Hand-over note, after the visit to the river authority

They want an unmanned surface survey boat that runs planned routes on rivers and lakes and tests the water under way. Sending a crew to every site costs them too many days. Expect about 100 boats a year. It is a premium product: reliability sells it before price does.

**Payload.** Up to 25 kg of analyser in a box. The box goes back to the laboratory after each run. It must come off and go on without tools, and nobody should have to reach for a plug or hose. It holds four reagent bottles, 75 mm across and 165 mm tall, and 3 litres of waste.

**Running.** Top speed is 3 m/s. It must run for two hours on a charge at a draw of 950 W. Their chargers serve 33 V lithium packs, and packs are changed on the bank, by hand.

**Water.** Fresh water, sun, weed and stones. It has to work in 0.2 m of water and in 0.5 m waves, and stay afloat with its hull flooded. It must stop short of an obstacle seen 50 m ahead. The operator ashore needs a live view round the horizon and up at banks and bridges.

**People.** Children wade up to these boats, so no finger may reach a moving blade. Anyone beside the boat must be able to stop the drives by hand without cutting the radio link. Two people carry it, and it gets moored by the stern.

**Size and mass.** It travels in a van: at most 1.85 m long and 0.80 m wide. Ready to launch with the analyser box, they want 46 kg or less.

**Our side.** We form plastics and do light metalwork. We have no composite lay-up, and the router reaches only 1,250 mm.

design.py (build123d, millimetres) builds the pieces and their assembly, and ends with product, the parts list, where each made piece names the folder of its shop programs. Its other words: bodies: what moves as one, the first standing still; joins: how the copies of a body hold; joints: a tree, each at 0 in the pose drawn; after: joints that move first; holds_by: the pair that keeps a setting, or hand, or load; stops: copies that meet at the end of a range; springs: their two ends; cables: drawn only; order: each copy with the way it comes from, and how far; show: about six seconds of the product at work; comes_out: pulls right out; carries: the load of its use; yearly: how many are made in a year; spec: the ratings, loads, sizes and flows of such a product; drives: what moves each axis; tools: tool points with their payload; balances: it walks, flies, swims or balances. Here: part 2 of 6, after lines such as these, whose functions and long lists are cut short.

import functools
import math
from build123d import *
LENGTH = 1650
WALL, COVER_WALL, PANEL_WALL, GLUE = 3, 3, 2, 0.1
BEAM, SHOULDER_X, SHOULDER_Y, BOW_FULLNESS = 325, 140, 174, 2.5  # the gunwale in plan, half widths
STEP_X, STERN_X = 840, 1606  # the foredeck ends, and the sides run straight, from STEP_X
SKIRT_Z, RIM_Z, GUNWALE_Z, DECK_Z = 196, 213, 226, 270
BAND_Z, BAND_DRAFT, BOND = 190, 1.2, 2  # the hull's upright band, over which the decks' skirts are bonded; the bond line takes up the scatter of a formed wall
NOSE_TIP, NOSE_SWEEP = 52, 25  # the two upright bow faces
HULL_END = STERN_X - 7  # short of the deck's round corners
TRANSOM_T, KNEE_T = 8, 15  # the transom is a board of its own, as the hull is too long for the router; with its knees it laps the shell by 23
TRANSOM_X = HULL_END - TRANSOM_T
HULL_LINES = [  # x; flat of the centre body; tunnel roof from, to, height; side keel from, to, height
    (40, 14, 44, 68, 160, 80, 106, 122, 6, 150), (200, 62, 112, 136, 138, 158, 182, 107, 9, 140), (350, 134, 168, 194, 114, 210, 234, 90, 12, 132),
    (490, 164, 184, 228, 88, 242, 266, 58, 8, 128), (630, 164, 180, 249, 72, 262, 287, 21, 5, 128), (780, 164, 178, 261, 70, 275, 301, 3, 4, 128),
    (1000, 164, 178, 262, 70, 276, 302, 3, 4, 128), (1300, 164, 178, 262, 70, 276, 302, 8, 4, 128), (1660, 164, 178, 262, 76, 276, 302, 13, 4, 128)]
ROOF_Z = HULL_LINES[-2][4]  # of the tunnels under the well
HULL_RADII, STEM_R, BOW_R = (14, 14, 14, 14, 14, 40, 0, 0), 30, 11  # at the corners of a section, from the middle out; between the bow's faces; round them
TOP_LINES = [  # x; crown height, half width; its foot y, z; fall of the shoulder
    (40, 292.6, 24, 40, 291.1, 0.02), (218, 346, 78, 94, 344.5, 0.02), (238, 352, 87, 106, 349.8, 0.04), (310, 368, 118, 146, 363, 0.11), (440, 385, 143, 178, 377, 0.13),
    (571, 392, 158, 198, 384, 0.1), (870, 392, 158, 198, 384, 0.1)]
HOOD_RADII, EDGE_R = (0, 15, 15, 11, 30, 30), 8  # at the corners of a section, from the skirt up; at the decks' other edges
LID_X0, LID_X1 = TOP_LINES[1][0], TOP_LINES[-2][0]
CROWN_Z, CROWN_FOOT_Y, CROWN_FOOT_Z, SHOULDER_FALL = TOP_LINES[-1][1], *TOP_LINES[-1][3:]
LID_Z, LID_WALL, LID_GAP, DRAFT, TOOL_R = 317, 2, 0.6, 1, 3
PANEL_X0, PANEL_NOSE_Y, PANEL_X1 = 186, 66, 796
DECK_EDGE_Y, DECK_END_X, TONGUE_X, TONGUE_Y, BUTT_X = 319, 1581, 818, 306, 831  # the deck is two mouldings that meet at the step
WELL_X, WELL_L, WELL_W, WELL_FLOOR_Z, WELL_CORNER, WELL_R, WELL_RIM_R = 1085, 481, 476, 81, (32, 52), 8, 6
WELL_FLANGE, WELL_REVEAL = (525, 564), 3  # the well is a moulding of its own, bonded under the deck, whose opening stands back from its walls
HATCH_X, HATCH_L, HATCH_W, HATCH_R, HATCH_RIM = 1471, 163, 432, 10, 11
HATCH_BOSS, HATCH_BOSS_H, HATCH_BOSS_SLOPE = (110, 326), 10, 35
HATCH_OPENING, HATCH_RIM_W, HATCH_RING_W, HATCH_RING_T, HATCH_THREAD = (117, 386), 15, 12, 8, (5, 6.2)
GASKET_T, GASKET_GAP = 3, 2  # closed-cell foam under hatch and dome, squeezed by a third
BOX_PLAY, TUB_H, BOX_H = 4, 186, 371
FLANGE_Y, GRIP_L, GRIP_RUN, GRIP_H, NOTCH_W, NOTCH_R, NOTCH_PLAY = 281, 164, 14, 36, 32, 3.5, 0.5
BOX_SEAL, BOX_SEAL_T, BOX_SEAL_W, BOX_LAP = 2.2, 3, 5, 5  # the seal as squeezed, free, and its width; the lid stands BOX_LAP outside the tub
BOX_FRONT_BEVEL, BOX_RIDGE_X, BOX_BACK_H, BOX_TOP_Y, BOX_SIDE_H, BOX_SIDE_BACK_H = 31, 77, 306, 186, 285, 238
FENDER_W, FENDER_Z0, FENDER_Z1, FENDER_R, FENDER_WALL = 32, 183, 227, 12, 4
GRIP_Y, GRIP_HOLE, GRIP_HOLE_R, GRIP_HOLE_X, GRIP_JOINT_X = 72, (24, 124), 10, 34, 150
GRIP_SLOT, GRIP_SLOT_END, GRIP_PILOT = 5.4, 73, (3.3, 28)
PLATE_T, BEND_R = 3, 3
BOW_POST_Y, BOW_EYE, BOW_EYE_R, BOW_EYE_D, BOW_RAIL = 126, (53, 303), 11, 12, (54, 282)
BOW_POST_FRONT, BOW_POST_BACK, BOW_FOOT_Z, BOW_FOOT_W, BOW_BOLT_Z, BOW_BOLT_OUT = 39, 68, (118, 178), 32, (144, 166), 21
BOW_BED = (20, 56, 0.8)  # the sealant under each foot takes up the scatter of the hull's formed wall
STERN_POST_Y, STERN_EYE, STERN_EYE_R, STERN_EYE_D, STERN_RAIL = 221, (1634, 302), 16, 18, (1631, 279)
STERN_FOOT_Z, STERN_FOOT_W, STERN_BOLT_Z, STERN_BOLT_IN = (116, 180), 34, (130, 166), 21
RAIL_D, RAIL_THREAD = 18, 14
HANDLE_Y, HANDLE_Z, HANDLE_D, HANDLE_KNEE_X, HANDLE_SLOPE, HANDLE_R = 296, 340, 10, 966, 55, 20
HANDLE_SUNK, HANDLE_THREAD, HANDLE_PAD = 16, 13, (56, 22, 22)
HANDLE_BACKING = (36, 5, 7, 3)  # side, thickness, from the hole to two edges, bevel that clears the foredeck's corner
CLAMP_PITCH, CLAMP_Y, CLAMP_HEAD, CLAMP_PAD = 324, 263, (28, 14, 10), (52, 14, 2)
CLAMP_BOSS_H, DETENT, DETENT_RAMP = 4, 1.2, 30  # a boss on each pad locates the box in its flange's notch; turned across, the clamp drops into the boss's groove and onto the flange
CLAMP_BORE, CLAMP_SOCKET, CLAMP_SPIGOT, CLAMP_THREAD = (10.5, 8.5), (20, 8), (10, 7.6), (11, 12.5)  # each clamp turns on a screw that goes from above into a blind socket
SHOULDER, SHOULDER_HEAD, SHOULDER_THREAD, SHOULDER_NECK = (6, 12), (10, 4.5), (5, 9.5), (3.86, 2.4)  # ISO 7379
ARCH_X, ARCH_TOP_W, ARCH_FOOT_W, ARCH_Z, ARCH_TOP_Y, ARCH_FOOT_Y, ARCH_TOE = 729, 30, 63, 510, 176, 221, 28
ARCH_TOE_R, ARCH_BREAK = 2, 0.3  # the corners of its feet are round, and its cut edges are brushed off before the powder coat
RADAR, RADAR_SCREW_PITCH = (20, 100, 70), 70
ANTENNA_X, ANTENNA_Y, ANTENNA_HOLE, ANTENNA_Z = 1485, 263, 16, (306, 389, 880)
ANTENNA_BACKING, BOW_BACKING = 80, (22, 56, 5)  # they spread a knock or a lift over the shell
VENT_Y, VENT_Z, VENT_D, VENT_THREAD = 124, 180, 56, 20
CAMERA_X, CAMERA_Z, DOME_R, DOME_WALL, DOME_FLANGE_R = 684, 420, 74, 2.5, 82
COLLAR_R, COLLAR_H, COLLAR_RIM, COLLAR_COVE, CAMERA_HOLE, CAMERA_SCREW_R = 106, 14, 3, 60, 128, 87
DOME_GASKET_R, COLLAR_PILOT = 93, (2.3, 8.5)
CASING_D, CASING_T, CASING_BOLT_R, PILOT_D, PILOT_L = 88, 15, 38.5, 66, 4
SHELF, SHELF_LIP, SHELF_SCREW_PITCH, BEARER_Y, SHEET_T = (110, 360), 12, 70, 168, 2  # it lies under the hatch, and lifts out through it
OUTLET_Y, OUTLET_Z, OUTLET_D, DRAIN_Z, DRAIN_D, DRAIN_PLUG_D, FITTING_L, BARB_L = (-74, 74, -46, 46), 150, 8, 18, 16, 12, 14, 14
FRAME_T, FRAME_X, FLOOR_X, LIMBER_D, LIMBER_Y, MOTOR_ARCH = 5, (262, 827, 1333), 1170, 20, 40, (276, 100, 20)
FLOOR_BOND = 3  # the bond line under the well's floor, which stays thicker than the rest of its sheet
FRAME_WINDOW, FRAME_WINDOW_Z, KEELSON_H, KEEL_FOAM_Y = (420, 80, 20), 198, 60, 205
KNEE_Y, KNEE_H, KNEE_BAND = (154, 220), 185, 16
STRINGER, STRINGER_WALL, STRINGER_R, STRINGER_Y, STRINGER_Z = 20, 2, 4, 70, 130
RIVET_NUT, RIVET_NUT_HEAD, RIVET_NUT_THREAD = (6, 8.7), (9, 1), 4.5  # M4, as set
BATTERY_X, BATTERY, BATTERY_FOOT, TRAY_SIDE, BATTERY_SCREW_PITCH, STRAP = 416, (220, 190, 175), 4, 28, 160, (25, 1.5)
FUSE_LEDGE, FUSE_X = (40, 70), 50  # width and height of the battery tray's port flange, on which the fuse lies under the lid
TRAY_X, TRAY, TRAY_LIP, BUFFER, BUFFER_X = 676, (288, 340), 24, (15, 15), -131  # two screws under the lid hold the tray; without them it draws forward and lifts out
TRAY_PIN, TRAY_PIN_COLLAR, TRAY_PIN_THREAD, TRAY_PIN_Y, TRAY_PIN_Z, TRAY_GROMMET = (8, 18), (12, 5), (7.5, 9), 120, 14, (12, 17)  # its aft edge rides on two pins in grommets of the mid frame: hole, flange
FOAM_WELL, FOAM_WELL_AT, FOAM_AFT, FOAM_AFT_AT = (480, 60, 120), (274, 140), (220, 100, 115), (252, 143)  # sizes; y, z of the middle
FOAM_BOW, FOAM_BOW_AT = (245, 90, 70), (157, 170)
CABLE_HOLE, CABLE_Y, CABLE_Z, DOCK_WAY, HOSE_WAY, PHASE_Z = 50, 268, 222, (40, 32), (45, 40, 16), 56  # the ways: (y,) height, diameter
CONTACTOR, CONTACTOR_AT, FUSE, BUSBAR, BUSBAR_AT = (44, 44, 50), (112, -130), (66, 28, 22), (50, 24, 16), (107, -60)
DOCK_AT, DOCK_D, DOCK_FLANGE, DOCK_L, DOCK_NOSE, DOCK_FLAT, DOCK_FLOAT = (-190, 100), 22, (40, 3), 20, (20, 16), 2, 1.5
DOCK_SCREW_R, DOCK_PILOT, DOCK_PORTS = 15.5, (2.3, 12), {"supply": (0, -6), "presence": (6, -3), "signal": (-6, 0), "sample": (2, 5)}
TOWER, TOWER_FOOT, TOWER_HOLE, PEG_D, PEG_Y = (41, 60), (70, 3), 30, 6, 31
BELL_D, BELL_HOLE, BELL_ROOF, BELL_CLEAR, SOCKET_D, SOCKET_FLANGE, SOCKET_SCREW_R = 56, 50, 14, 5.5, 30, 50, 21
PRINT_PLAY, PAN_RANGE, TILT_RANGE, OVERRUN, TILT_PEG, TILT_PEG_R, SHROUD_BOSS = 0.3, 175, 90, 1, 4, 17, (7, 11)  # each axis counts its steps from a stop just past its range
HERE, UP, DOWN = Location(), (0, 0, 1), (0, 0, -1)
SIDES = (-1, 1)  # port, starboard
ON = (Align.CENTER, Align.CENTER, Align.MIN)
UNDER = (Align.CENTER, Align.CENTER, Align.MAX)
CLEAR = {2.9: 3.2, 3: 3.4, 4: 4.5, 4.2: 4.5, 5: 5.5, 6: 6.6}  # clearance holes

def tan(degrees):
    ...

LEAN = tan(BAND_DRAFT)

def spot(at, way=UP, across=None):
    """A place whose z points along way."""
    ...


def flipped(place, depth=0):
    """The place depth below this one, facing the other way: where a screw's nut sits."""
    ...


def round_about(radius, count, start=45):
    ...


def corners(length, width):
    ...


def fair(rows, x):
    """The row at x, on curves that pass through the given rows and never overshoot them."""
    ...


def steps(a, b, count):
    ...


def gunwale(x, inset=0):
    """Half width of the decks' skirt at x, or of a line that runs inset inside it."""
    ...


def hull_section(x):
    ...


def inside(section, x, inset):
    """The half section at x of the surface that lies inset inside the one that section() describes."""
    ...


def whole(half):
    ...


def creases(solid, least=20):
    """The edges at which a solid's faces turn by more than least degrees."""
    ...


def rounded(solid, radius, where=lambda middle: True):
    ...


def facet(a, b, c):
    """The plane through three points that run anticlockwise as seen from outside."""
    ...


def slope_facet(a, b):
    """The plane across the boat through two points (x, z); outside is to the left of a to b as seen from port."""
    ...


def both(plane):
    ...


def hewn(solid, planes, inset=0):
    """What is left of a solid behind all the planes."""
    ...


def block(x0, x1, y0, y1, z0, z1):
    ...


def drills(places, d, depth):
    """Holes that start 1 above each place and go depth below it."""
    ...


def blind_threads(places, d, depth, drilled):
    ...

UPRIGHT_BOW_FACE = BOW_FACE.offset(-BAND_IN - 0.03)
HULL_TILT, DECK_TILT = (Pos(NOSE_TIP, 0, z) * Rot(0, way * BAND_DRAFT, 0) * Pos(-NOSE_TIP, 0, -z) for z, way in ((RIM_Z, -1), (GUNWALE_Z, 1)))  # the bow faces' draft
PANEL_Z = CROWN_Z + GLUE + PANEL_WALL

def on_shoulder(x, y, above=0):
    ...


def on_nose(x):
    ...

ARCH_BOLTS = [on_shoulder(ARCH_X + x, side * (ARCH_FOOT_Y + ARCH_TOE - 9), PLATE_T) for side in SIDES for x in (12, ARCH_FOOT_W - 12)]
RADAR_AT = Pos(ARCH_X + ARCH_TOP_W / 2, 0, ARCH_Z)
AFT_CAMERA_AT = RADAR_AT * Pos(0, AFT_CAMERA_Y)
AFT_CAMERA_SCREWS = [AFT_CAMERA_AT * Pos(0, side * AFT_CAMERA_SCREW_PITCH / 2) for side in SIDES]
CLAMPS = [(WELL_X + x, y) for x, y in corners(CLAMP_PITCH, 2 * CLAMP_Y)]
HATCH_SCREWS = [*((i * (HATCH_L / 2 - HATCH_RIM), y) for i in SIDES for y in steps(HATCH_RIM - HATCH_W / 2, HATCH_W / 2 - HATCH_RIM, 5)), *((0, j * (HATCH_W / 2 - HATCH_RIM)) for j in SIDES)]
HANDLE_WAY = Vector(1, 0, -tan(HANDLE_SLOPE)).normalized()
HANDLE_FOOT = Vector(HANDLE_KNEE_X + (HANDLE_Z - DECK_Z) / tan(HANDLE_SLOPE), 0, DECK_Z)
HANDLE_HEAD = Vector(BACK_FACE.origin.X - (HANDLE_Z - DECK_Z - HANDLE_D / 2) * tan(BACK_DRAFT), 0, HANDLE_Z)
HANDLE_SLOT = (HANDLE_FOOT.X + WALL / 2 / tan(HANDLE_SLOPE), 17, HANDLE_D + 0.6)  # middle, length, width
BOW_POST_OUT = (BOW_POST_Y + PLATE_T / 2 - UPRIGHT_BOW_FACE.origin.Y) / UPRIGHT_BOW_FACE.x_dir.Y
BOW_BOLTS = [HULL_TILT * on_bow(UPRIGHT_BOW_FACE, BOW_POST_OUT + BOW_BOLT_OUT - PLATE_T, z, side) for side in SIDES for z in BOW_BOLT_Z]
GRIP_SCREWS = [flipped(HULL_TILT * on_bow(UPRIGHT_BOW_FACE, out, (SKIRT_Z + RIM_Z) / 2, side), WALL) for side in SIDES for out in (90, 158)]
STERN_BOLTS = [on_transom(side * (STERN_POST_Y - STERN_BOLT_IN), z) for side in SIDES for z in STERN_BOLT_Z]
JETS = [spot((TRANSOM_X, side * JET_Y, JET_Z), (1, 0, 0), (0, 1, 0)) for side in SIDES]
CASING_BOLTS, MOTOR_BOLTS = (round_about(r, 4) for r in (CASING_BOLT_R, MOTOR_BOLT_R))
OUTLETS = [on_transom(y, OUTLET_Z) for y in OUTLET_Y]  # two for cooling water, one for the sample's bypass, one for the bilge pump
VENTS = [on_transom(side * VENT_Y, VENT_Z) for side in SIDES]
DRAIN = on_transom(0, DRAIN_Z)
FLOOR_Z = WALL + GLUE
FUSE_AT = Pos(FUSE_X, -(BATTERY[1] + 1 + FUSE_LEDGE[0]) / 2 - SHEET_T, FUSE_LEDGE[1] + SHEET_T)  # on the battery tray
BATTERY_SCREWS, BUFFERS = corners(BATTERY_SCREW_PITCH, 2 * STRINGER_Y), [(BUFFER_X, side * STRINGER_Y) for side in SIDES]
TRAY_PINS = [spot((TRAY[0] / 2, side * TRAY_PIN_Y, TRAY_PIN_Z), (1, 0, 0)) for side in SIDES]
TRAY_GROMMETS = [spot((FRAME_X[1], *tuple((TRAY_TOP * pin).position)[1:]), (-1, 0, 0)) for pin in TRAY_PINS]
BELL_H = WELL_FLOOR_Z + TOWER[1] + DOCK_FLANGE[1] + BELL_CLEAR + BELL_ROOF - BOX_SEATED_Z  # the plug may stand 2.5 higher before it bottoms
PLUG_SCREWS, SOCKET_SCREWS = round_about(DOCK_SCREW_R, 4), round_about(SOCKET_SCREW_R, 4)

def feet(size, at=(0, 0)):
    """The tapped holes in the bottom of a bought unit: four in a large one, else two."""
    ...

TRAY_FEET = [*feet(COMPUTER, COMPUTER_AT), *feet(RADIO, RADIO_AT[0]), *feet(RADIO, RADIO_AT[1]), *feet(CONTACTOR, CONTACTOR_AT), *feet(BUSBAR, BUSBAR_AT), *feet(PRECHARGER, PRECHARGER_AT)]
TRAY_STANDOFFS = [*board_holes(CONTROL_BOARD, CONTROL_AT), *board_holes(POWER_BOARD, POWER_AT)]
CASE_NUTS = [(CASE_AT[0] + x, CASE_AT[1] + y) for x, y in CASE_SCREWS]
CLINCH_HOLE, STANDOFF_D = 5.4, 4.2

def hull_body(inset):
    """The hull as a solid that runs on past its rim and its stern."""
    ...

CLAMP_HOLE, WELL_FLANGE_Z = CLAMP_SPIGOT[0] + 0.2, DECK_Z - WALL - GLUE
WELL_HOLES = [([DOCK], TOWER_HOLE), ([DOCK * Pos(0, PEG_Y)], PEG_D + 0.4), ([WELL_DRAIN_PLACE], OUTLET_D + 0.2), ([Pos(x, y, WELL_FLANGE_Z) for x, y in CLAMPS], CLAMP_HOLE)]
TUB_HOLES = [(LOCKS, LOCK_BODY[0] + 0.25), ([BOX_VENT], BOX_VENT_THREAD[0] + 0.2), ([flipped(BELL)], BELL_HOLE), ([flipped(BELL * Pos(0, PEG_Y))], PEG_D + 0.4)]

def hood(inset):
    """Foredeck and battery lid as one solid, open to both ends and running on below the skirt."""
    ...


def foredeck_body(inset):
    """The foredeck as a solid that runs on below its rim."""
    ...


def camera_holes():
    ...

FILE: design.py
def lid_panel_plan():
    """The grey panel follows the foot of the crown."""
    half = [(x, fair(TOP_LINES, x)[2] - 0.5) for x in steps(LID_X0 + LID_GAP, LID_X1 - LID_GAP, 8)]
    with BuildSketch() as plan:
        with BuildLine():
            Spline(*half)
            Spline(*[(x, -y) for x, y in half])
            for x, y in (half[0], half[-1]):
                Line((x, y), (x, -y))
        make_face()
    return plan.sketch


def make_lid_panel():
    with BuildPart() as panel:
        extrude(Pos(0, 0, LID_Z) * lid_panel_plan(), amount=100, dir=UP)
        add(hood(-GLUE - PANEL_WALL), mode=Mode.INTERSECT)
        add(hood(-GLUE), mode=Mode.SUBTRACT)
    return panel.part


def make_camera_panel():
    crown_y, under = TOP_LINES[-1][2], CROWN_Z + GLUE
    edge = (CROWN_FOOT_Y - 1, under - (CROWN_Z - CROWN_FOOT_Z) * (CROWN_FOOT_Y - 1 - crown_y) / (CROWN_FOOT_Y - crown_y))
    with BuildPart() as panel:
        extrude(Plane.YZ.offset(LID_X1) * strip(whole([edge, (crown_y, under)])[::-1], PANEL_WALL, HOOD_RADII[-1]), amount=PANEL_X1 - LID_X1, dir=(1, 0, 0))
        add(camera_holes(), mode=Mode.SUBTRACT)
    return panel.part


def make_nose_panel():
    length, width = (on_nose(LID_X0).position - on_nose(PANEL_X0).position).length, fair(TOP_LINES, LID_X0)[2] - 1
    with BuildPart() as panel:
        with BuildSketch():
            with BuildLine():
                ThreePointArc((4, PANEL_NOSE_Y), (0, 0), (4, -PANEL_NOSE_Y))
                Polyline((4, -PANEL_NOSE_Y), (length, -width), (length, width), (4, PANEL_NOSE_Y))
            make_face()
        extrude(amount=PANEL_WALL, dir=UP)
    return panel.part


def well_plan(grown):
    """Corners of the well's mouth about its middle, or of an outline that stands grown outside it."""
    a, b = WELL_CORNER
    x, y = WELL_L / 2 + grown, WELL_W / 2 + grown
    cut_x, cut_y = a + grown * (1 - math.hypot(a, b) / b + a / b), b + grown * (1 - math.hypot(a, b) / a + b / a)
    return [(x, y - cut_y), (x - cut_x, y), (cut_x - x, y), (-x, y - cut_y), (-x, cut_y - y), (cut_x - x, -y), (x - cut_x, -y), (x, cut_y - y)]


def tapered(grown0, z0, grown1, z1):
    """An upright prism of the well's plan, with draft."""
    low, high = ([(x, y, z) for x, y in well_plan(grown)] for grown, z in ((grown0, z0), (grown1, z1)))
    return hewn(block(-WELL_L, WELL_L, -WELL_W, WELL_W, z0, z1), [facet(low[k - 1], low[k], high[k]) for k in range(len(low))])


def well_plug(grown, top):
    floor = WELL_FLOOR_Z - grown
    with BuildPart() as plug:
        add(Pos(WELL_X, 0) * tapered(grown - (DECK_Z - floor) * tan(DRAFT), floor, grown + (top - DECK_Z) * tan(DRAFT), top))
        fillet([e for e in plug.edges() if e.center().Z < top - 1], WELL_R + grown)
    return plug.part


@functools.cache
def aft_deck_body(inset):
    """The aft deck as a solid that runs on ahead of its tongue and below its skirt."""
    side = Plane(origin=(0, BEAM, GUNWALE_Z), z_dir=(0, DECK_Z - GUNWALE_Z, BEAM - DECK_EDGE_Y))
    skirts = [*both(Plane(origin=(0, BEAM, GUNWALE_Z), z_dir=(0, 1, LEAN))), Plane(origin=(STERN_X, 0, GUNWALE_Z), z_dir=(1, 0, LEAN))]
    front, floor = TONGUE_X - 40 - inset, SKIRT_Z - 40 - inset
    body = hewn(block(front, STERN_X + 20, -BEAM - 20, BEAM + 20, floor, DECK_Z - inset), [*both(side), *skirts, slope_facet((DECK_END_X, DECK_Z), (STERN_X, GUNWALE_Z))], inset)
    return rounded(body, EDGE_R - inset, lambda p: p.Z > DECK_Z - WALL - 1 and p.X > front + 1 or p.X > DECK_END_X and abs(p.Y) > WELL_W / 2 and p.Z > floor + 1)


def well_opening():
    with BuildSketch() as opening:
        Polygon(*well_plan(WELL_REVEAL), align=None)
        fillet(opening.vertices(), WELL_R + WELL_REVEAL)
    return opening.sketch


def make_aft_deck():
    with BuildPart() as deck:
        add(aft_deck_body(0))
        add(block(TONGUE_X, STERN_X + 5, -BEAM - 5, BEAM + 5, SKIRT_Z, DECK_Z + 5), mode=Mode.INTERSECT)
        add(aft_deck_body(WALL), mode=Mode.SUBTRACT)
        with BuildSketch(Plane.XY.offset(DECK_Z + 1)) as cuts:
            for side in SIDES:
                with Locations((BUTT_X + GLUE - 30, side * (TONGUE_Y + 30))):
                    RectangleRounded(60, 60, 8.5)
        extrude(amount=SKIRT_Z - DECK_Z - 2, mode=Mode.SUBTRACT)
        with BuildSketch(Plane.XY.offset(DECK_Z)):
            with Locations((WELL_X, 0)):
                add(well_opening())
            with Locations((HATCH_X, 0)):
                RectangleRounded(*HATCH_OPENING, HATCH_R)
                with Locations(*HATCH_SCREWS):
                    Circle(CLEAR[4] / 2)
            with Locations(*CLAMPS):
                Circle(CLAMP_HOLE / 2)
            with Locations(*[(ANTENNA_X, side * ANTENNA_Y) for side in SIDES]):
                Circle(ANTENNA_HOLE / 2 + 0.1)
            with Locations(*[(HANDLE_SLOT[0], side * HANDLE_Y) for side in SIDES]):
                SlotOverall(*HANDLE_SLOT[1:])
        extrude(amount=WALL + 1, both=True, mode=Mode.SUBTRACT)
    return deck.part


@functools.cache
def well_body(inset, margin=20):
    """What lies outside the well and under its flange: up to their upper face, or to one that runs inset below it."""
    x, y = (size / 2 + margin for size in WELL_FLANGE)
    body = block(WELL_X - x, WELL_X + x, -y, y, WELL_FLOOR_Z - 20, WELL_FLANGE_Z - inset).cut(well_plug(inset, DECK_Z + 5))
    return rounded(body, WELL_RIM_R - inset, lambda p: abs(p.X - WELL_X) < x - 1 and abs(p.Y) < y - 1 and p.Z > WELL_FLOOR_Z)


def make_well():
    with BuildPart() as well:
        with Locations((WELL_X, 0, 0)):
            Box(*WELL_FLANGE, DECK_Z, align=ON)
        add(well_body(0), mode=Mode.INTERSECT)
        add(well_body(WALL), mode=Mode.SUBTRACT)
        add([hole for places, d in WELL_HOLES for hole in drills(places, d, 2 * WALL)], mode=Mode.SUBTRACT)
    return well.part


def bead(deck, x0, x1):
    """The adhesive between a deck's skirt and the hull's band."""
    with BuildPart() as bond:
        add(deck & block(x0, x1, -BEAM - 5, BEAM + 5, SKIRT_Z, RIM_Z))
        add(hull_body(0) & block(0, HULL_END, -BEAM, BEAM, BAND_Z + 1, RIM_Z + 5), mode=Mode.SUBTRACT)
        add(drills(GRIP_SCREWS, CLEAR[4.2], 2 * WALL + BOND), mode=Mode.SUBTRACT)
    return bond.part


def make_bow_bead():
    return bead(foredeck_body(WALL), 0, BUTT_X)


def make_stern_bead():
    return bead(aft_deck_body(WALL), BUTT_X + GLUE, STERN_X)


def flatted(d, z0, z1, play=0):
    """A round with a flat to port, by which the dock's parts are clocked."""
    return rod(d + 2 * play, z0, z1) & block(-d, d, DOCK_FLAT - d / 2 - play, d, z0, z1)


def make_dock_tower():
    """Bonded into the well's floor and clocked by its peg. The plug comes out upward, with the slack of its leads"""
    (d, height), (foot, foot_t), spigot = TOWER, TOWER_FOOT, TOWER_HOLE - PRINT_PLAY
    with BuildPart() as tower:
        add(turned((0, -WALL), (spigot - 1, -WALL), (spigot, 0.5 - WALL), (spigot, GLUE), (foot, GLUE), (foot, foot_t), (d + 2, foot_t), (d, foot_t + 1), (d, height - 0.5), (d - 1, height), (0, height)))
        add(Pos(0, PEG_Y) * rod(PEG_D, -WALL, 1))
        add(flatted(DOCK_D, -WALL, height, PRINT_PLAY), mode=Mode.SUBTRACT)
        add(drills([Pos(x, y, height) for x, y in PLUG_SCREWS], *DOCK_PILOT), mode=Mode.SUBTRACT)
    return tower.part


def make_dock_bell():
    """Bonded into the tub's floor and clocked by its peg. Its mouth finds the tower, and the air in it keeps water from the contacts"""
    bore, spigot, seat, (foot, foot_t) = TOWER[0] + 2 * DOCK_FLOAT, BELL_HOLE - PRINT_PLAY, COVER_WALL + GLUE, TOWER_FOOT
    with BuildPart() as bell:
        add(turned((spigot - 2, 0), (spigot, 0), (spigot, seat), (foot, seat), (foot, seat + foot_t), (BELL_D, seat + foot_t), (BELL_D, BELL_H - 1), (BELL_D - 2, BELL_H), (0, BELL_H),
                   (0, BELL_H - BELL_ROOF), (bore, BELL_H - BELL_ROOF), (bore, 4)))
        add(Pos(0, PEG_Y) * rod(PEG_D, 0, seat + 1))
        add(flatted(SOCKET_D, BELL_H - BELL_ROOF, BELL_H, PRINT_PLAY), mode=Mode.SUBTRACT)
        add(drills([Pos(x, y, BELL_H) for x, y in SOCKET_SCREWS], DOCK_PILOT[0], BELL_ROOF - 2), mode=Mode.SUBTRACT)
    return bell.part


def hatch_boss(inset):
    """The raised middle of the hatch, on the plane of its top face."""
    shrunk = inset * tan(HATCH_BOSS_SLOPE / 2)
    low, high = -4 - inset, HATCH_BOSS_H - inset
    rings = [Pos(0, 0, z) * Wire.make_rect(*(size - 2 * shrunk - 2 * (z + inset) / tan(HATCH_BOSS_SLOPE) for size in HATCH_BOSS)) for z in (low, high)]
    return Solid.make_loft(rings, ruled=True)


def make_hatch():
    with BuildPart() as hatch:
        with BuildSketch():
            RectangleRounded(HATCH_L, HATCH_W, HATCH_R)
        extrude(amount=-COVER_WALL)
        add(hatch_boss(0) & block(-100, 100, -200, 200, -1, 20))
        add(hatch_boss(COVER_WALL), mode=Mode.SUBTRACT)
        with Locations(*HATCH_SCREWS):
            Hole(CLEAR[3] / 2)
    return hatch.part


def hatch_frame(inset, width, thickness, hole=0):
    """A flat frame whose outer edge runs inset inside the hatch's."""
    with BuildPart() as frame:
        with BuildSketch():
            for edge, mode in ((inset, Mode.ADD), (inset + width, Mode.SUBTRACT)):
                RectangleRounded(HATCH_L - 2 * edge, HATCH_W - 2 * edge, HATCH_R if edge > HATCH_RIM else HATCH_R - edge, mode=mode)
            if hole:
                with Locations(*HATCH_SCREWS):
                    Circle(hole / 2, mode=Mode.SUBTRACT)
        extrude(amount=thickness)
    return frame.part


def make_hatch_rim():  # the screws draw the hatch onto it
    return hatch_frame(1, HATCH_RIM_W, GASKET_GAP, CLEAR[4])


def make_hatch_gasket():  # lies inside the screws
    inset = HATCH_RIM_W + 1.5
    return hatch_frame(inset, (HATCH_L - HATCH_OPENING[0]) / 2 - inset, GASKET_T)


def make_hatch_ring():  # bonded under the deck, tapped blind
    with BuildPart() as ring:
        add(hatch_frame(HATCH_RIM - HATCH_RING_W / 2, HATCH_RING_W, HATCH_RING_T))
        add(blind_threads([Pos(x, y, HATCH_RING_T) for x, y in HATCH_SCREWS], 3, *HATCH_THREAD), mode=Mode.SUBTRACT)
    return ring.part


# ---------------------------------------------------------------- analyser box
def tub_body(inset, top=TUB_H + GRIP_H + 20):
    body = tapered(-BOX_PLAY - inset - (TUB_H - inset) * tan(DRAFT), inset, -BOX_PLAY - inset + (top - TUB_H) * tan(DRAFT), top)
    return rounded(body, EDGE_R - inset, lambda p: p.Z < top - 1)


def under_flange(rise, reach=FLANGE_Y + 30):
    """All that lies under the flange's stepped underside, or under a surface that runs rise above it."""
    shift = rise * math.tan(math.atan2(GRIP_H, GRIP_RUN) / 2)
    half = [(reach, -20), (reach, TUB_H + rise), (GRIP_L / 2 + shift, TUB_H + rise), (GRIP_L / 2 - GRIP_RUN + shift, TUB_H + GRIP_H + rise)]
    with BuildPart() as under:
        with BuildSketch(Plane.XZ) as side:
            Polygon(*whole(half), align=None)
            fillet([v for v in side.vertices().group_by(Axis.Y)[1] if abs(v.X) < GRIP_L], 10 - rise)
            fillet(side.vertices().group_by(Axis.Y)[-1], 2 * TOOL_R + rise)
        extrude(amount=reach, both=True)
    return under.part


NOTCH_L = 50
NOTCHES = corners(CLAMP_PITCH, 2 * (CLAMP_Y - CLAMP_PAD[1] / 2 - NOTCH_PLAY) + NOTCH_L)


def flange_plan():
    end = WELL_L / 2 - BOX_PLAY + BOX_LAP
    with BuildSketch() as plan:
        Rectangle(2 * end, 2 * FLANGE_Y)
        with Locations(*NOTCHES):
            RectangleRounded(NOTCH_W, NOTCH_L, NOTCH_R, mode=Mode.SUBTRACT)
    return plan.sketch


def tub_seat(rise, reach=FLANGE_Y + 30):
    """What lies outside the tub and under its flange, grown by rise."""
    return rounded(under_flange(rise, reach).cut(tub_body(rise)), TOOL_R + rise, lambda p: p.Z > TUB_H - 1 and abs(p.X) < WELL_L / 2 and abs(p.Y) < WELL_W / 2)


def make_box_tub():
    plan = flange_plan()
    with BuildPart() as tub:
        extrude(Pos(0, 0, -1) * plan, amount=BOX_H, dir=UP)
        add(tub_seat(COVER_WALL), mode=Mode.INTERSECT)
        add(tub_seat(0), mode=Mode.SUBTRACT)
        add([hole for places, d in TUB_HOLES for hole in drills(places, d, 2 * COVER_WALL)], mode=Mode.SUBTRACT)
    return tub.part


def box_lid_body(inset, low=TUB_H - 30):
    grown, x, y = BOX_LAP - BOX_PLAY - inset, WELL_L / 2 - 2, WELL_W / 2 - 1
    ridge = (BOX_RIDGE_X, BOX_TOP_Y, BOX_H)
    planes = [slope_facet((-x, BOX_H - BOX_FRONT_BEVEL), (BOX_FRONT_BEVEL - x, BOX_H)), slope_facet((BOX_RIDGE_X, BOX_H), (x, BOX_BACK_H)),
              *both(facet(ridge, (BOX_RIDGE_X, y, BOX_SIDE_H), (-x, y, BOX_SIDE_H))), *both(facet(ridge, (x, BOX_TOP_Y, BOX_BACK_H), (x, y, BOX_SIDE_BACK_H)))]
    return hewn(tapered(grown + (TUB_H - low) * tan(DRAFT), low, grown - (BOX_H - inset - TUB_H) * tan(DRAFT), BOX_H - inset), planes, inset)


def make_box_lid():
    with BuildPart() as lid:
        add(box_lid_body(0))
        add(box_lid_body(COVER_WALL, TUB_H - 35), mode=Mode.SUBTRACT)
        add(under_flange(COVER_WALL + BOX_SEAL), mode=Mode.SUBTRACT)
    return lid.part


def make_box_seal():
    with BuildPart() as seal:
        with BuildSketch(Plane.XY.offset(TUB_H)):
            Polygon(*well_plan(BOX_LAP - BOX_PLAY), align=None)
            Polygon(*well_plan(BOX_LAP - BOX_PLAY - BOX_SEAL_W), align=None, mode=Mode.SUBTRACT)
        extrude(amount=2 * GRIP_H)
        add(under_flange(COVER_WALL + BOX_SEAL_T), mode=Mode.INTERSECT)
        add(under_flange(COVER_WALL), mode=Mode.SUBTRACT)
    return seal.part


# ---------------------------------------------------------------- fender and deck fittings
def fender_frame(x, side):
    """A plane across the fender: its x points outboard, its y up."""
    out = Vector(gunwale(x - 0.5) - gunwale(x + 0.5), side, 0).normalized()
    return Plane(origin=(x, side * gunwale(x), (FENDER_Z0 + FENDER_Z1) / 2), x_dir=out, z_dir=out.cross(Vector(UP)))


def fender_section():
    height = FENDER_Z1 - FENDER_Z0
    with BuildSketch() as section:
        Rectangle(FENDER_W, height, align=(Align.MIN, Align.CENTER))
        fillet(section.vertices().group_by(Axis.X)[-1], FENDER_R)
        with Locations((FENDER_W / 2, 0)):
            RectangleRounded(FENDER_W - 2 * FENDER_WALL, height - 2 * FENDER_WALL, FENDER_R - FENDER_WALL, mode=Mode.SUBTRACT)
    return section.sketch.face()


@functools.cache
def make_starboard_fender():
    start, z = fender_frame(GRIP_JOINT_X + GLUE, 1), (FENDER_Z0 + FENDER_Z1) / 2
    with BuildPart() as fender:
        with BuildLine():
            Spline(*[(x, gunwale(x), z) for x in steps(GRIP_JOINT_X + GLUE, STEP_X, 12)], tangents=(-start.z_dir if start.z_dir.X < 0 else start.z_dir, (1, 0, 0)))
            FilletPolyline((STEP_X, BEAM, z), (STERN_X, BEAM, z), (STERN_X, STERN_POST_Y + PLATE_T / 2 + 0.5, z), radius=1)
        sweep(start * fender_section())
    return fender.part


def make_port_fender():
    with BuildPart() as fender:
        add(make_starboard_fender().mirror(Plane.XZ))
    return fender.part


def grip_outline():
    """Starboard half of the bow grip in plan: its outer edge from the front, then its inner edge, which clears the skirt's foot, back to the stem."""
    joint, flare = fender_frame(GRIP_JOINT_X, 1), (GUNWALE_Z - SKIRT_Z) * LEAN + 0.1
    outer, inner = joint.origin + joint.x_dir * FENDER_W, joint.origin + joint.x_dir * flare
    knee = SHOULDER_X
    for _ in range(20):
        knee = NOSE_TIP - flare + gunwale(knee, -flare) * tan(NOSE_SWEEP)
    return [(0, GRIP_Y), (BOW_POST_FRONT - 2, BOW_POST_Y + 4), (outer.X, outer.Y), (inner.X, inner.Y), (knee, gunwale(knee, -flare)), (NOSE_TIP - flare, 0)]


def grip_plan():
    front, bulge, outer, inner, knee, stem = grip_outline()
    with BuildSketch() as plan:
        with BuildLine():
            Line((0, 0), front)
            ThreePointArc(front, bulge, outer)
            Polyline(outer, inner, knee, stem)
            mirror(about=Plane.XZ)
        make_face()
        fillet([v for v in plan.vertices() if v.X < 1 and abs(v.Y) > 1], 40)
        with Locations((NOSE_TIP + 2, 0), *((knee[0] + 1, side * (knee[1] - 1)) for side in SIDES)):
            Circle(5.5, mode=Mode.SUBTRACT)  # reliefs for the deck's corners
    return plan.sketch


def grip_front(shape):
    """The edges that run round the grip's outside."""
    return [e for e in shape.edges() if not e.geom_type == GeomType.LINE and e.radius > 30 or e.center().X < 0.01 and e.length > GRIP_Y]


def make_bow_grip():
    """Routed from plate that is bonded up to thickness. Bonded to the skirt over its whole V, which takes a lift in shear; four screws through hull and skirt keep it from peeling."""
    with BuildPart() as grip:
        extrude(Pos(0, 0, FENDER_Z0) * grip_plan(), amount=FENDER_Z1 - FENDER_Z0, dir=UP)
        fillet(grip_front(grip), FENDER_R)
        with BuildSketch(Plane.XY.offset(FENDER_Z0)):
            with Locations((GRIP_HOLE_X, 0)):
                RectangleRounded(*GRIP_HOLE, GRIP_HOLE_R)
            with Locations(*[(GRIP_SLOT_END - 40, side * BOW_POST_Y) for side in SIDES]):
                SlotOverall(80, GRIP_SLOT)
        extrude(amount=FENDER_Z1 - FENDER_Z0, mode=Mode.SUBTRACT)
        add(drills(GRIP_SCREWS, *GRIP_PILOT), mode=Mode.SUBTRACT)
    return grip.part


def strip(points, thickness, radius):
    """Section of a bent plate: points run along one face, and the metal lies to their left."""
    points = [Vector(p) for p in points]
    ways = [(b - a).normalized() for a, b in zip(points, points[1:])]
    lefts = [Vector(-w.Y, w.X) for w in ways]
    other = [p + (m + n) * (thickness / (1 + m.dot(n))) for p, m, n in zip(points, [lefts[0], *lefts], [*lefts, lefts[-1]])]
    with BuildSketch() as section:
        Polygon(*[(p.X, p.Y) for p in (*points, *other[::-1])], align=None)
        for p, q, a, b in zip(points[1:], other[1:], ways, ways[1:]):
            outer, inner = (p, q) if a.cross(b).Z > 0 else (q, p)
            fillet(section.vertices().sort_by_distance(inner)[0], radius)
            fillet(section.vertices().sort_by_distance(outer)[0], radius + thickness)
    return section.sketch

@functools.cache
def make_starboard_bow_post():
    face, inner = UPRIGHT_BOW_FACE, BOW_POST_Y - PLATE_T / 2
    bed = face.origin - (BOW_BED[2] / face.x_dir.Y, 0, 0)
    heel, toe = (bed + face.x_dir * out for out in (BOW_POST_OUT - PLATE_T / face.x_dir.Y, BOW_POST_OUT + BOW_FOOT_W - PLATE_T))
    section = strip([(BOW_POST_FRONT - 10, inner), (heel.X, inner), (toe.X, toe.Y)], PLATE_T, BEND_R)
    (x, z), (low, high) = BOW_EYE, BOW_FOOT_Z
    with BuildPart() as post:
        extrude(HULL_TILT * section, amount=z + 2 * BOW_EYE_R, dir=Plane(HULL_TILT).z_dir)
        with BuildSketch(Plane.XZ) as side:
            with BuildLine():
                Polyline((x - BOW_EYE_R, z), (BOW_POST_FRONT, GUNWALE_Z), (BOW_POST_FRONT, low), (200, low), (200, high), (BOW_POST_BACK, high), (BOW_POST_BACK, GUNWALE_Z), (x + BOW_EYE_R, z))
                ThreePointArc((x + BOW_EYE_R, z), (x, z + BOW_EYE_R), (x - BOW_EYE_R, z))
            make_face()
            fillet(side.vertices().sort_by_distance((BOW_POST_FRONT, low, 0))[0], 12)
            fillet(side.vertices().sort_by_distance((BOW_POST_BACK, high, 0))[0], 3)
            with Locations(BOW_EYE):
                Circle(BOW_EYE_D / 2, mode=Mode.SUBTRACT)
            with Locations(BOW_RAIL):
                Circle(CLEAR[5] / 2, mode=Mode.SUBTRACT)
        extrude(amount=BEAM, both=True, mode=Mode.INTERSECT)
        add(drills([bolt * Pos(0, 0, BOW_BED[2] + PLATE_T) for bolt in BOW_BOLTS[2:]], CLEAR[5], PLATE_T + 1), mode=Mode.SUBTRACT)
    return post.part


def make_port_bow_post():
    with BuildPart() as post:
        add(make_starboard_bow_post().mirror(Plane.XZ))
    return post.part


def make_post_bed():  # about its lower bolt, y up
    with BuildPart() as bed:
        with BuildSketch():
            with Locations((0, sum(BOW_FOOT_Z) / 2 - BOW_BOLT_Z[0])):
                Rectangle(*BOW_BED[:2])
            with Locations(*[(0, z - BOW_BOLT_Z[0]) for z in BOW_BOLT_Z]):
                Circle(CLEAR[5] / 2, mode=Mode.SUBTRACT)
        extrude(amount=BOW_BED[2])
    return bed.part


@functools.cache
def make_starboard_stern_post():
    face, outer = TRANSOM_X + TRANSOM_T, STERN_POST_Y + PLATE_T / 2
    section = strip([(LENGTH + 5, outer), (face, outer), (face, outer - STERN_FOOT_W)], PLATE_T, BEND_R)
    (x, z), (low, high) = STERN_EYE, STERN_FOOT_Z
    with BuildPart() as post:
        extrude(section, amount=z + 2 * STERN_EYE_R, dir=UP)
        with BuildSketch(Plane.XZ) as side:
            with BuildLine():
                Polyline((x - STERN_EYE_R, z), (x - STERN_EYE_R, high), (face - 5, high), (face - 5, low), (x - 8, low), (x + STERN_EYE_R, high), (x + STERN_EYE_R, z))
                ThreePointArc((x + STERN_EYE_R, z), (x, z + STERN_EYE_R), (x - STERN_EYE_R, z))
            make_face()
            fillet(side.vertices().sort_by_distance((x - 8, low, 0))[0], 10)
            fillet(side.vertices().sort_by_distance((x - STERN_EYE_R, high, 0))[0], 3)
            with Locations(STERN_EYE):
                Circle(STERN_EYE_D / 2, mode=Mode.SUBTRACT)
            with Locations(STERN_RAIL):
                Circle(CLEAR[5] / 2, mode=Mode.SUBTRACT)
        extrude(amount=BEAM, both=True, mode=Mode.INTERSECT)
        add(drills([bolt * Pos(0, 0, PLATE_T) for bolt in STERN_BOLTS[2:]], CLEAR[6], PLATE_T + 1), mode=Mode.SUBTRACT)
    return post.part


def make_port_stern_post():
    with BuildPart() as post:
        add(make_starboard_stern_post().mirror(Plane.XZ))
    return post.part


def rail(length):
    with BuildPart() as bar:
        Cylinder(RAIL_D / 2, length)
        chamfer(bar.edges().filter_by(GeomType.CIRCLE), 0.5)
        for end in (Pos(0, 0, length / 2), flipped(Pos(0, 0, -length / 2))):
            add(drills([end], 5, RAIL_THREAD) + drills([end], 4.2, RAIL_THREAD + 4), mode=Mode.SUBTRACT)
    return bar.part


def make_bow_rail():
    return rail(2 * BOW_POST_Y - PLATE_T)


def make_stern_rail():
    return rail(2 * STERN_POST_Y - PLATE_T)


HANDLE_ENDS = [spot(HANDLE_HEAD, (-1, 0, 0)), spot(HANDLE_FOOT + HANDLE_WAY * HANDLE_SUNK, HANDLE_WAY)]


def make_handle():
    with BuildPart() as handle:
        with BuildLine():
            FilletPolyline(HANDLE_HEAD, (HANDLE_KNEE_X, 0, HANDLE_Z), HANDLE_ENDS[1].position, radius=HANDLE_R)
        with BuildSketch(Plane(origin=HANDLE_HEAD, z_dir=(1, 0, 0))):
            Circle(HANDLE_D / 2)
        sweep()
        add(drills(HANDLE_ENDS, 5, HANDLE_THREAD), mode=Mode.SUBTRACT)  # tapped M5
        add(drills(HANDLE_ENDS, 4.2, HANDLE_THREAD + 3), mode=Mode.SUBTRACT)
    return handle.part


def make_handle_pad():  # takes the handle's slanted leg under the deck
    length, width, height = HANDLE_PAD
    seat = spot(HANDLE_FOOT + HANDLE_WAY * (HANDLE_SUNK + 5), HANDLE_WAY)
    with BuildPart() as pad:
        with Locations((HANDLE_FOOT.X - 4, 0, DECK_Z - WALL)):
            Box(length, width, height, align=UNDER)
        split(bisect_by=Plane(seat), keep=Keep.BOTTOM)
        split(bisect_by=slope_facet((HANDLE_FOOT.X, DECK_Z - WALL - height), (HANDLE_FOOT.X - 4 - length / 2, DECK_Z - WALL - 4)), keep=Keep.BOTTOM)
        add(drills([seat], CLEAR[5], 6) + drills([seat * Pos(0, 0, -6)], HANDLE_D + 0.4, 2 * HANDLE_SUNK), mode=Mode.SUBTRACT)
    return pad.part


def make_handle_backing():
    """Bonded inside the foredeck's back wall, where the sheet forms thinnest, it takes the lift from the handle's forward screw"""
    side, thickness, edge, bevel = HANDLE_BACKING
    with BuildPart() as backing:
        with BuildSketch():
            with Locations((side / 2 - edge, side / 2 - edge)):
                RectangleRounded(side, side, edge)
        extrude(amount=thickness)
        chamfer(backing.edges().group_by(Axis.Z)[0], bevel)
        Hole(CLEAR[5] / 2)
    return backing.part


def make_box_clamp():
    """A spring under its screw's head presses it on the pad and, turned across, on the box's flange."""
    length, width, height = CLAMP_HEAD
    with BuildPart() as clamp:
        Cylinder(length / 2, height, align=ON)
        chamfer(clamp.edges().filter_by(GeomType.CIRCLE), 1)
        Box(2 * length, width, 4 * height, mode=Mode.INTERSECT)
        with Locations((0, 0, height)):
            CounterBoreHole(SHOULDER[0] / 2 + 0.1, CLAMP_BORE[0] / 2, CLAMP_BORE[1])
    return clamp.part


def make_clamp_socket():
    """Bonded under the well's flange, and tapped blind: no water passes it, and the clamp comes off from above"""
    (d, height), (spigot, spigot_l) = CLAMP_SOCKET, CLAMP_SPIGOT
    with BuildPart() as socket:
        add(turned((0, -height), (d, -height), (d, 0), (spigot, 0), (spigot, spigot_l - 0.5), (spigot - 1, spigot_l), (0, spigot_l)))
        add(blind_threads([Pos(0, 0, spigot_l)], SHOULDER_THREAD[0], *CLAMP_THREAD), mode=Mode.SUBTRACT)
    return socket.part


def make_clamp_pad():
    length, width, thickness = CLAMP_PAD
    with BuildPart() as pad:
        with BuildSketch():
            SlotOverall(length, width)
        extrude(amount=thickness)
        with BuildSketch():
            RectangleRounded(NOTCH_W - 2 * NOTCH_PLAY, width, NOTCH_R)
        extrude(amount=thickness + CLAMP_BOSS_H)
        chamfer(pad.edges().group_by(Axis.Z)[-1], 1)
        with BuildSketch(Plane.XZ):
            with Locations((0, thickness + CLAMP_BOSS_H - DETENT)):
                Trapezoid(CLAMP_HEAD[1] + 2 * DETENT / tan(DETENT_RAMP), DETENT, DETENT_RAMP, rotation=180, align=(Align.CENTER, Align.MAX))
        extrude(amount=width, both=True, mode=Mode.SUBTRACT)
        Hole(CLEAR[6] / 2)
        Cylinder(CLAMP_HOLE / 2 + 0.1, thickness + 0.5, align=ON, mode=Mode.SUBTRACT)  # centres on the socket's spigot
    return pad.part


def make_antenna_backing():
    with BuildPart() as plate:
        with BuildSketch():
            Circle(ANTENNA_BACKING / 2)
            Circle(ANTENNA_HOLE / 2 + 0.25, mode=Mode.SUBTRACT)
        extrude(amount=PLATE_T)
    return plate.part


def make_bow_backing():  # about its lower bolt; x runs inboard, y up
    width, height, edge = BOW_BACKING
    with BuildPart() as plate:
        with BuildSketch():
            with Locations((width / 2 - edge, height / 2 - edge)):
                RectangleRounded(width, height, edge)
            with Locations(*[(0, z - BOW_BOLT_Z[0]) for z in BOW_BOLT_Z]):
                Circle(CLEAR[5] / 2, mode=Mode.SUBTRACT)
        extrude(amount=SHEET_T / 2, both=True)
    return plate.part


def make_arch(brushed=True):
    heel, toe = (on_shoulder(0, y).position for y in (ARCH_FOOT_Y - PLATE_T / 2, ARCH_FOOT_Y + ARCH_TOE))
    section = strip(whole([(toe.Y, toe.Z), (heel.Y, heel.Z), (ARCH_TOP_Y - PLATE_T / 2, ARCH_Z - PLATE_T)])[::-1], PLATE_T, BEND_R)
    with BuildPart() as arch:
        extrude(Plane.YZ.offset(ARCH_X) * section, amount=ARCH_FOOT_W, dir=(1, 0, 0))
        for side in SIDES:  # the legs taper, square to their faces
            leg = Vector(0, side * (ARCH_TOP_Y - ARCH_FOOT_Y), ARCH_Z - PLATE_T - heel.Z)
            with BuildSketch(Plane(origin=(ARCH_X, side * heel.Y, heel.Z), x_dir=(1, 0, 0), z_dir=Vector(1, 0, 0).cross(leg))):
                Polygon((ARCH_FOOT_W, 10), (ARCH_FOOT_W + 5, 10), (ARCH_FOOT_W + 5, leg.length + 20), (ARCH_TOP_W, leg.length + 20), (ARCH_TOP_W, leg.length - 5), align=None)
            extrude(amount=10, both=True, mode=Mode.SUBTRACT)
        add(block(ARCH_X + ARCH_TOP_W, STEP_X, -ARCH_TOP_Y, ARCH_TOP_Y, ARCH_Z - 2 * PLATE_T, ARCH_Z + 1), mode=Mode.SUBTRACT)
        fillet([edge for edge in arch.edges() if abs(edge.center().Y) > toe.Y and edge.length < 2 * PLATE_T], ARCH_TOE_R)
        if brushed:
            chamfer(creases(arch.solid(), 60), ARCH_BREAK)
        add(drills(ARCH_BOLTS, CLEAR[4], 2 * PLATE_T), mode=Mode.SUBTRACT)
        add(drills([RADAR_AT * Pos(0, side * RADAR_SCREW_PITCH / 2) for side in SIDES] + AFT_CAMERA_SCREWS, CLEAR[4], 2 * PLATE_T) + drills([RADAR_AT, AFT_CAMERA_AT], 8, 2 * PLATE_T), mode=Mode.SUBTRACT)
    return arch.part


def make_dome_collar():
    """Presses the dome's flange on its gasket, which also seals round the four screws; its rim is the stop."""
    bore, seat = DOME_R + 0.5, DOME_WALL + GASKET_GAP
    with BuildPart() as collar:
        with BuildSketch(Plane.XZ):
            with BuildLine():
                Polyline((bore + 7, COLLAR_H), (bore, COLLAR_H), (bore, seat), (DOME_FLANGE_R + 0.5, seat), (DOME_FLANGE_R + 0.5, GASKET_GAP), (DOME_GASKET_R + 0.5, GASKET_GAP), (DOME_GASKET_R + 0.5, 0),
                         (COLLAR_R, 0), (COLLAR_R, COLLAR_RIM))
                RadiusArc((COLLAR_R, COLLAR_RIM), (bore + 7, COLLAR_H), COLLAR_COVE)
            make_face()
        revolve(axis=Axis.Z)
        add(drills([flipped(Pos(x, y)) for x, y in round_about(CAMERA_SCREW_R, 4)], *COLLAR_PILOT), mode=Mode.SUBTRACT)
    return collar.part


def make_dome_gasket():
    with BuildPart() as gasket:
        with BuildSketch():
            Circle(DOME_GASKET_R)
            Circle(DOME_R - DOME_WALL, mode=Mode.SUBTRACT)
            with PolarLocations(CAMERA_SCREW_R, 4, 45):
                Circle(1.5, mode=Mode.SUBTRACT)
        extrude(amount=GASKET_T)
    return gasket.part


def make_dome():
    foot = PANEL_Z + GASKET_GAP - CAMERA_Z
    with BuildPart() as dome:
        with BuildSketch(Plane.XZ):
            with BuildLine():
                CenterArc((0, 0), DOME_R, 0, 90)
                CenterArc((0, 0), DOME_R - DOME_WALL, 0, 90)
                Line((0, DOME_R), (0, DOME_R - DOME_WALL))
                Polyline((DOME_R, 0), (DOME_R, foot + DOME_WALL), (DOME_FLANGE_R, foot + DOME_WALL), (DOME_FLANGE_R, foot), (DOME_R - DOME_WALL, foot), (DOME_R - DOME_WALL, 0))
            make_face()
        revolve(axis=Axis.Z)
    return dome.part


# ---------------------------------------------------------------- frames, trays and foam
def frame_plan(x, top, gap=BOND, keels=True, foot=FLOOR_Z):
    """What fits across the hull at x, from foot up to top, with room for the bond. Without keels it runs on level with the tunnels' roofs, over the foam."""
    flat, roof0, roof1, keel0, keel1, knuckle, band, _ = inside(hull_section, x, WALL + gap)
    wall = (keel1[0] + (knuckle[0] - keel1[0]) * (roof1[1] - keel1[1]) / (knuckle[1] - keel1[1]), roof1[1])
    half = [(flat[0], foot), roof0, *([roof1, keel0, keel1] if keels else [wall]), knuckle, band, (band[0], RIM_Z)] + [(DECK_EDGE_Y - 10, top)] * (top > RIM_Z)
    with BuildSketch() as plan:
        Polygon(*whole(half), align=None)
        fillet([v for v in plan.vertices() if v.Y < BAND_Z - 1 and (keels or abs(abs(v.X) - wall[0]) > 0.01)], HULL_RADII[0] - WALL - gap)
        fillet(plan.vertices().group_by(Axis.Y)[-1], EDGE_R if top > RIM_Z else 1)
    return plan.sketch


def board(x, thickness, plan, holes=(), windows=()):
    """A board across the boat, with holes (y, z, diameter) and windows (y, z, width, height, radius)."""
    with BuildPart() as part:
        with BuildSketch(Plane.YZ.offset(x)):
            add(plan)
            for y, z, d in holes:
                with Locations((y, z)):
                    Circle(d / 2, mode=Mode.SUBTRACT)
            for y, z, *size in windows:
                with Locations((y, z)):
                    RectangleRounded(*size, mode=Mode.SUBTRACT)
        extrude(amount=thickness, dir=(1, 0, 0))
    return part.part


def tube_windows(y):
    return [(side * y, STRINGER_Z, STRINGER + 2 * GLUE, STRINGER + 2 * GLUE, STRINGER_R + GLUE) for side in SIDES]


CABLE_HOLES = [(side * CABLE_Y, CABLE_Z, CABLE_HOLE) for side in SIDES]
LIMBERS = [(side * LIMBER_Y, FLOOR_Z, LIMBER_D) for side in SIDES]  # open to the bottom, so that no water stands behind a frame
UNDER_DECK, UNDER_WELL = WELL_FLANGE_Z - WALL - BOND, WELL_FLOOR_Z - WALL - FLOOR_BOND


def make_fore_frame():
    gap = BOND + 0.5  # wider where the bow's lines run fastest
    keel0, keel1 = inside(hull_section, FRAME_X[0], WALL + gap)[3:5]
    keel_limbers = [(side * (keel0[0] + keel1[0]) / 2, keel0[1], LIMBER_D) for side in SIDES]
    return board(FRAME_X[0], FRAME_T, frame_plan(FRAME_X[0], RIM_Z, gap), [(0, RIM_Z - CABLE_HOLE, CABLE_HOLE), *LIMBERS, *keel_limbers], tube_windows(STRINGER_Y))


def make_mid_frame():
    """Two posts in its window carry the grommets of the electronics tray."""
    (width, *size), post = FRAME_WINDOW, 2 * TRAY_GROMMET[1]
    inner, outer = TRAY_PIN_Y - post / 2, TRAY_PIN_Y + post / 2
    windows = [(0, FRAME_WINDOW_Z, 2 * inner, *size), *((side * (outer + width / 2) / 2, FRAME_WINDOW_Z, width / 2 - outer, *size) for side in SIDES)]
    grommets = [(place.position.Y, place.position.Z, TRAY_GROMMET[0]) for place in TRAY_GROMMETS]
    return board(FRAME_X[1], FRAME_T, frame_plan(FRAME_X[1], UNDER_DECK, keels=False), [*CABLE_HOLES, (DOCK_AT[1], *DOCK_WAY), *LIMBERS, *grommets], [*tube_windows(STRINGER_Y), *windows])


def make_aft_frame():
    """A motor on its mount is drawn forward under the well, inboard, aft through the arch between the jets, and up out of the hatch."""
    width, height, radius = MOTOR_ARCH
    return board(FRAME_X[2], FRAME_T, frame_plan(FRAME_X[2], UNDER_DECK, keels=False), CABLE_HOLES, [*tube_windows(BEARER_Y), (0, 0, width, 2 * height, radius), (0, FRAME_WINDOW_Z, *FRAME_WINDOW)])


def make_floor_frame():  # ties the bottom to the well's floor, ahead of the motors
    with BuildSketch() as plan:
        add(frame_plan(FLOOR_X, RIM_Z))
        Rectangle(2 * (HULL_LINES[-2][2] - WALL), 2 * UNDER_WELL, mode=Mode.INTERSECT)
    return board(FLOOR_X, FRAME_T, plan.sketch, [*((side * HOSE_WAY[0], *HOSE_WAY[1:]) for side in SIDES), *LIMBERS])


def keelson(x0, x1, top):
    """Stands on the middle of the flat bottom, and halves its span."""
    with BuildPart() as girder:
        with BuildSketch(Plane.XZ):
            with Locations((x0, FLOOR_Z)):
                Rectangle(x1 - x0, top - FLOOR_Z, align=(Align.MIN, Align.MIN))
            with Locations((x0 + LIMBER_Y, FLOOR_Z), (x1 - LIMBER_Y, FLOOR_Z)):
                Circle(LIMBER_D / 2, mode=Mode.SUBTRACT)
        extrude(amount=FRAME_T / 2, both=True)
    return girder.part


def make_fore_keelson():
    return keelson(FRAME_X[0] + FRAME_T + GLUE, FRAME_X[1] - GLUE, KEELSON_H)


def make_aft_keelson():
    return keelson(FRAME_X[1] + FRAME_T + GLUE, FLOOR_X - GLUE, UNDER_WELL)


def make_frame_bead():  # between a frame's top and the well's flange
    with BuildPart() as bond:
        Box(FRAME_T, WELL_FLANGE[1], BOND, align=(Align.MIN, Align.CENTER, Align.MIN))
    return bond.part


def make_tunnel_bead():  # between a leg of the aft frame and the tunnel on which it stands
    x, (flat, _, roof) = FRAME_X[2], HULL_LINES[-2][1:4]
    with BuildPart() as bond:
        add(hull_body(WALL) & block(x, x + FRAME_T, flat - 10, roof - 10, 0, ROOF_Z + 10))
        extrude(Plane.YZ.offset(x) * frame_plan(x, UNDER_DECK, keels=False), amount=2 * FRAME_T, both=True, mode=Mode.SUBTRACT)
    return bond.part


def make_floor_bead():  # on the aft keelson and the floor frame, under the well's floor
    with BuildPart() as bond:
        with BuildSketch(Plane.XY.offset(UNDER_WELL)):
            with Locations((FLOOR_X, 0)):
                Rectangle(FLOOR_X - (WELL_X - WELL_L / 2 + 2 * WELL_R), FRAME_T, align=(Align.MAX, Align.CENTER))
                Rectangle(FRAME_T, 2 * HULL_LINES[-2][1], align=(Align.MIN, Align.CENTER))
        extrude(amount=FLOOR_BOND)
    return bond.part


def transom_plan():
    """The jets' pilots hold the transom; it stands clear of the shell all round."""
    return frame_plan(TRANSOM_X, RIM_Z, foot=WALL + BOND)


def make_transom_bead():  # between the shell and the transom with its knees
    with BuildPart() as bond:
        add(hull_body(WALL) & block(TRANSOM_X - KNEE_T, HULL_END, -BEAM, BEAM, 0, RIM_Z - 1))
        extrude(Plane.YZ.offset(TRANSOM_X) * transom_plan(), amount=2 * KNEE_T, both=True, mode=Mode.SUBTRACT)
        add(block(0, TRANSOM_X, -KNEE_Y[0], KNEE_Y[0], 0, RIM_Z), mode=Mode.SUBTRACT)
    return bond.part


def make_transom():
    with BuildPart() as transom:
        with BuildSketch(Plane.YZ.offset(TRANSOM_X)):
            add(transom_plan())
        extrude(amount=TRANSOM_T, dir=(1, 0, 0))
        jets = [jet * Pos(0, 0, TRANSOM_T) for jet in JETS]
        for places, d in ((jets, PILOT_D + 0.5), ([jet * Pos(x, y) for jet in jets for x, y in CASING_BOLTS], CLEAR[5]), (STERN_BOLTS, CLEAR[6]), (VENTS, VENT_THREAD + 0.2), (OUTLETS, OUTLET_D + 0.2), ([DRAIN], DRAIN_D + 0.2)):
            add(drills(places, d, TRANSOM_T + 1), mode=Mode.SUBTRACT)
    return transom.part


def make_transom_knee():
    """Bonded into the corner of transom and shell, outboard of a jet's bed. It backs a stern post and takes a bearer, which leads the post's pull to the aft frame."""
    inboard, outboard = KNEE_Y
    (_, roof_z), (side, _) = hull_section(TRANSOM_X)[1], hull_section(TRANSOM_X)[5]
    low, edge = roof_z + WALL + BOND + KNEE_BAND, side - WALL - BOND - KNEE_BAND
    with BuildSketch() as plan:
        Polygon((inboard, 0), (BEAM, 0), (BEAM, RIM_Z + 1), (edge, RIM_Z + 1), (edge, low), (outboard, low), (outboard, KNEE_H), (inboard, KNEE_H), align=None)
        fillet([v for v in plan.vertices() if 1 < v.Y < RIM_Z], 10)
        add(transom_plan(), mode=Mode.INTERSECT)
    return board(-KNEE_T / 2, KNEE_T, plan.sketch, [(STERN_POST_Y - STERN_BOLT_IN, z, CLEAR[6]) for z in STERN_BOLT_Z], tube_windows(BEARER_Y))


STRINGER_HOLES = [Pos(x, 0, STRINGER / 2) for x in (*(BATTERY_X + i * BATTERY_SCREW_PITCH / 2 for i in SIDES), TRAY_X + BUFFER_X)]
BEARER_HOLES = [Pos(HATCH_X + i * SHELF_SCREW_PITCH / 2, 0, STRINGER / 2) for i in SIDES]
STRINGER_ENDS, BEARER_ENDS = (FRAME_X[0], FRAME_X[1] + FRAME_T), (FRAME_X[2], TRANSOM_X)


def square_tube(x0, x1, holes):
    with BuildPart() as tube:
        with BuildSketch(Plane.YZ.offset(x0)):
            RectangleRounded(STRINGER, STRINGER, STRINGER_R)
            RectangleRounded(STRINGER - 2 * STRINGER_WALL, STRINGER - 2 * STRINGER_WALL, STRINGER_R - STRINGER_WALL, mode=Mode.SUBTRACT)
        extrude(amount=x1 - x0)
        add(drills(holes, RIVET_NUT[0], STRINGER_WALL + 1), mode=Mode.SUBTRACT)
    return tube.part


def make_stringer():
    return square_tube(*STRINGER_ENDS, STRINGER_HOLES)


def make_bearer():
    return square_tube(*BEARER_ENDS, BEARER_HOLES)


def keel_foam(side):
    """Poured into a side keel up to the tunnel's roof, so that no water stands there."""
    with BuildPart() as fill:
        add(hull_body(WALL) & block(FRAME_X[0], TRANSOM_X - KNEE_T, *sorted((side * KEEL_FOAM_Y, side * BEAM)), 0, ROOF_Z + WALL - 1))
    return fill.part


def foam(size):
    with BuildPart() as float_block:
        Box(*size, align=(Align.MIN, Align.CENTER, Align.CENTER))
    return float_block.part


def make_bow_foam():
    return foam(FOAM_BOW)


def make_well_foam():
    return foam(FOAM_WELL)


def make_stern_foam():
    return foam(FOAM_AFT)


def bent(section, plane, length, *holes):
    """A plate of one section, with groups of holes (places, diameter)."""
    with BuildPart() as plate:
        extrude(plane * section, amount=length / 2, both=True)
        for places, d in holes:
            add(drills([place if isinstance(place, Location) else Pos(*place) for place in places], d, SHEET_T + 0.5), mode=Mode.SUBTRACT)
    return plate.part


def channel(width, height):
    """Section of a tray whose floor's top is at 0."""
    x, low = width / 2, -SHEET_T
    return strip([(-x, height), (-x, low), (x, low), (x, height)], SHEET_T, SHEET_T)


def hat(width, height, foot):
    """Section of a cover that stands on 0; width and height are outside."""
    x, high = width / 2 - SHEET_T, height - SHEET_T
    return strip([(-x - SHEET_T - foot, 0), (-x, 0), (-x, high), (x, high), (x, 0), (x + SHEET_T + foot, 0)], SHEET_T, SHEET_T)


def make_battery_tray():
    x, (ledge, high) = BATTERY[1] / 2 + SHEET_T + 0.5, FUSE_LEDGE
    section = strip([(-x - ledge, high), (-x, high), (-x, -SHEET_T), (x, -SHEET_T), (x, TRAY_SIDE)], SHEET_T, SHEET_T)
    return bent(section, Plane.YZ, BATTERY[0], (BATTERY_SCREWS, CLEAR[4]), ([FUSE_AT * Pos(x, y) for x, y in feet(FUSE)], CLEAR[4]))


def make_electronics_tray():
    return bent(channel(TRAY[0], TRAY_LIP), Plane.XZ, TRAY[1], ([*BUFFERS, *TRAY_FEET, *TRAY_PINS], CLEAR[4]), (TRAY_STANDOFFS, STANDOFF_D), (CASE_NUTS, CLINCH_HOLE))
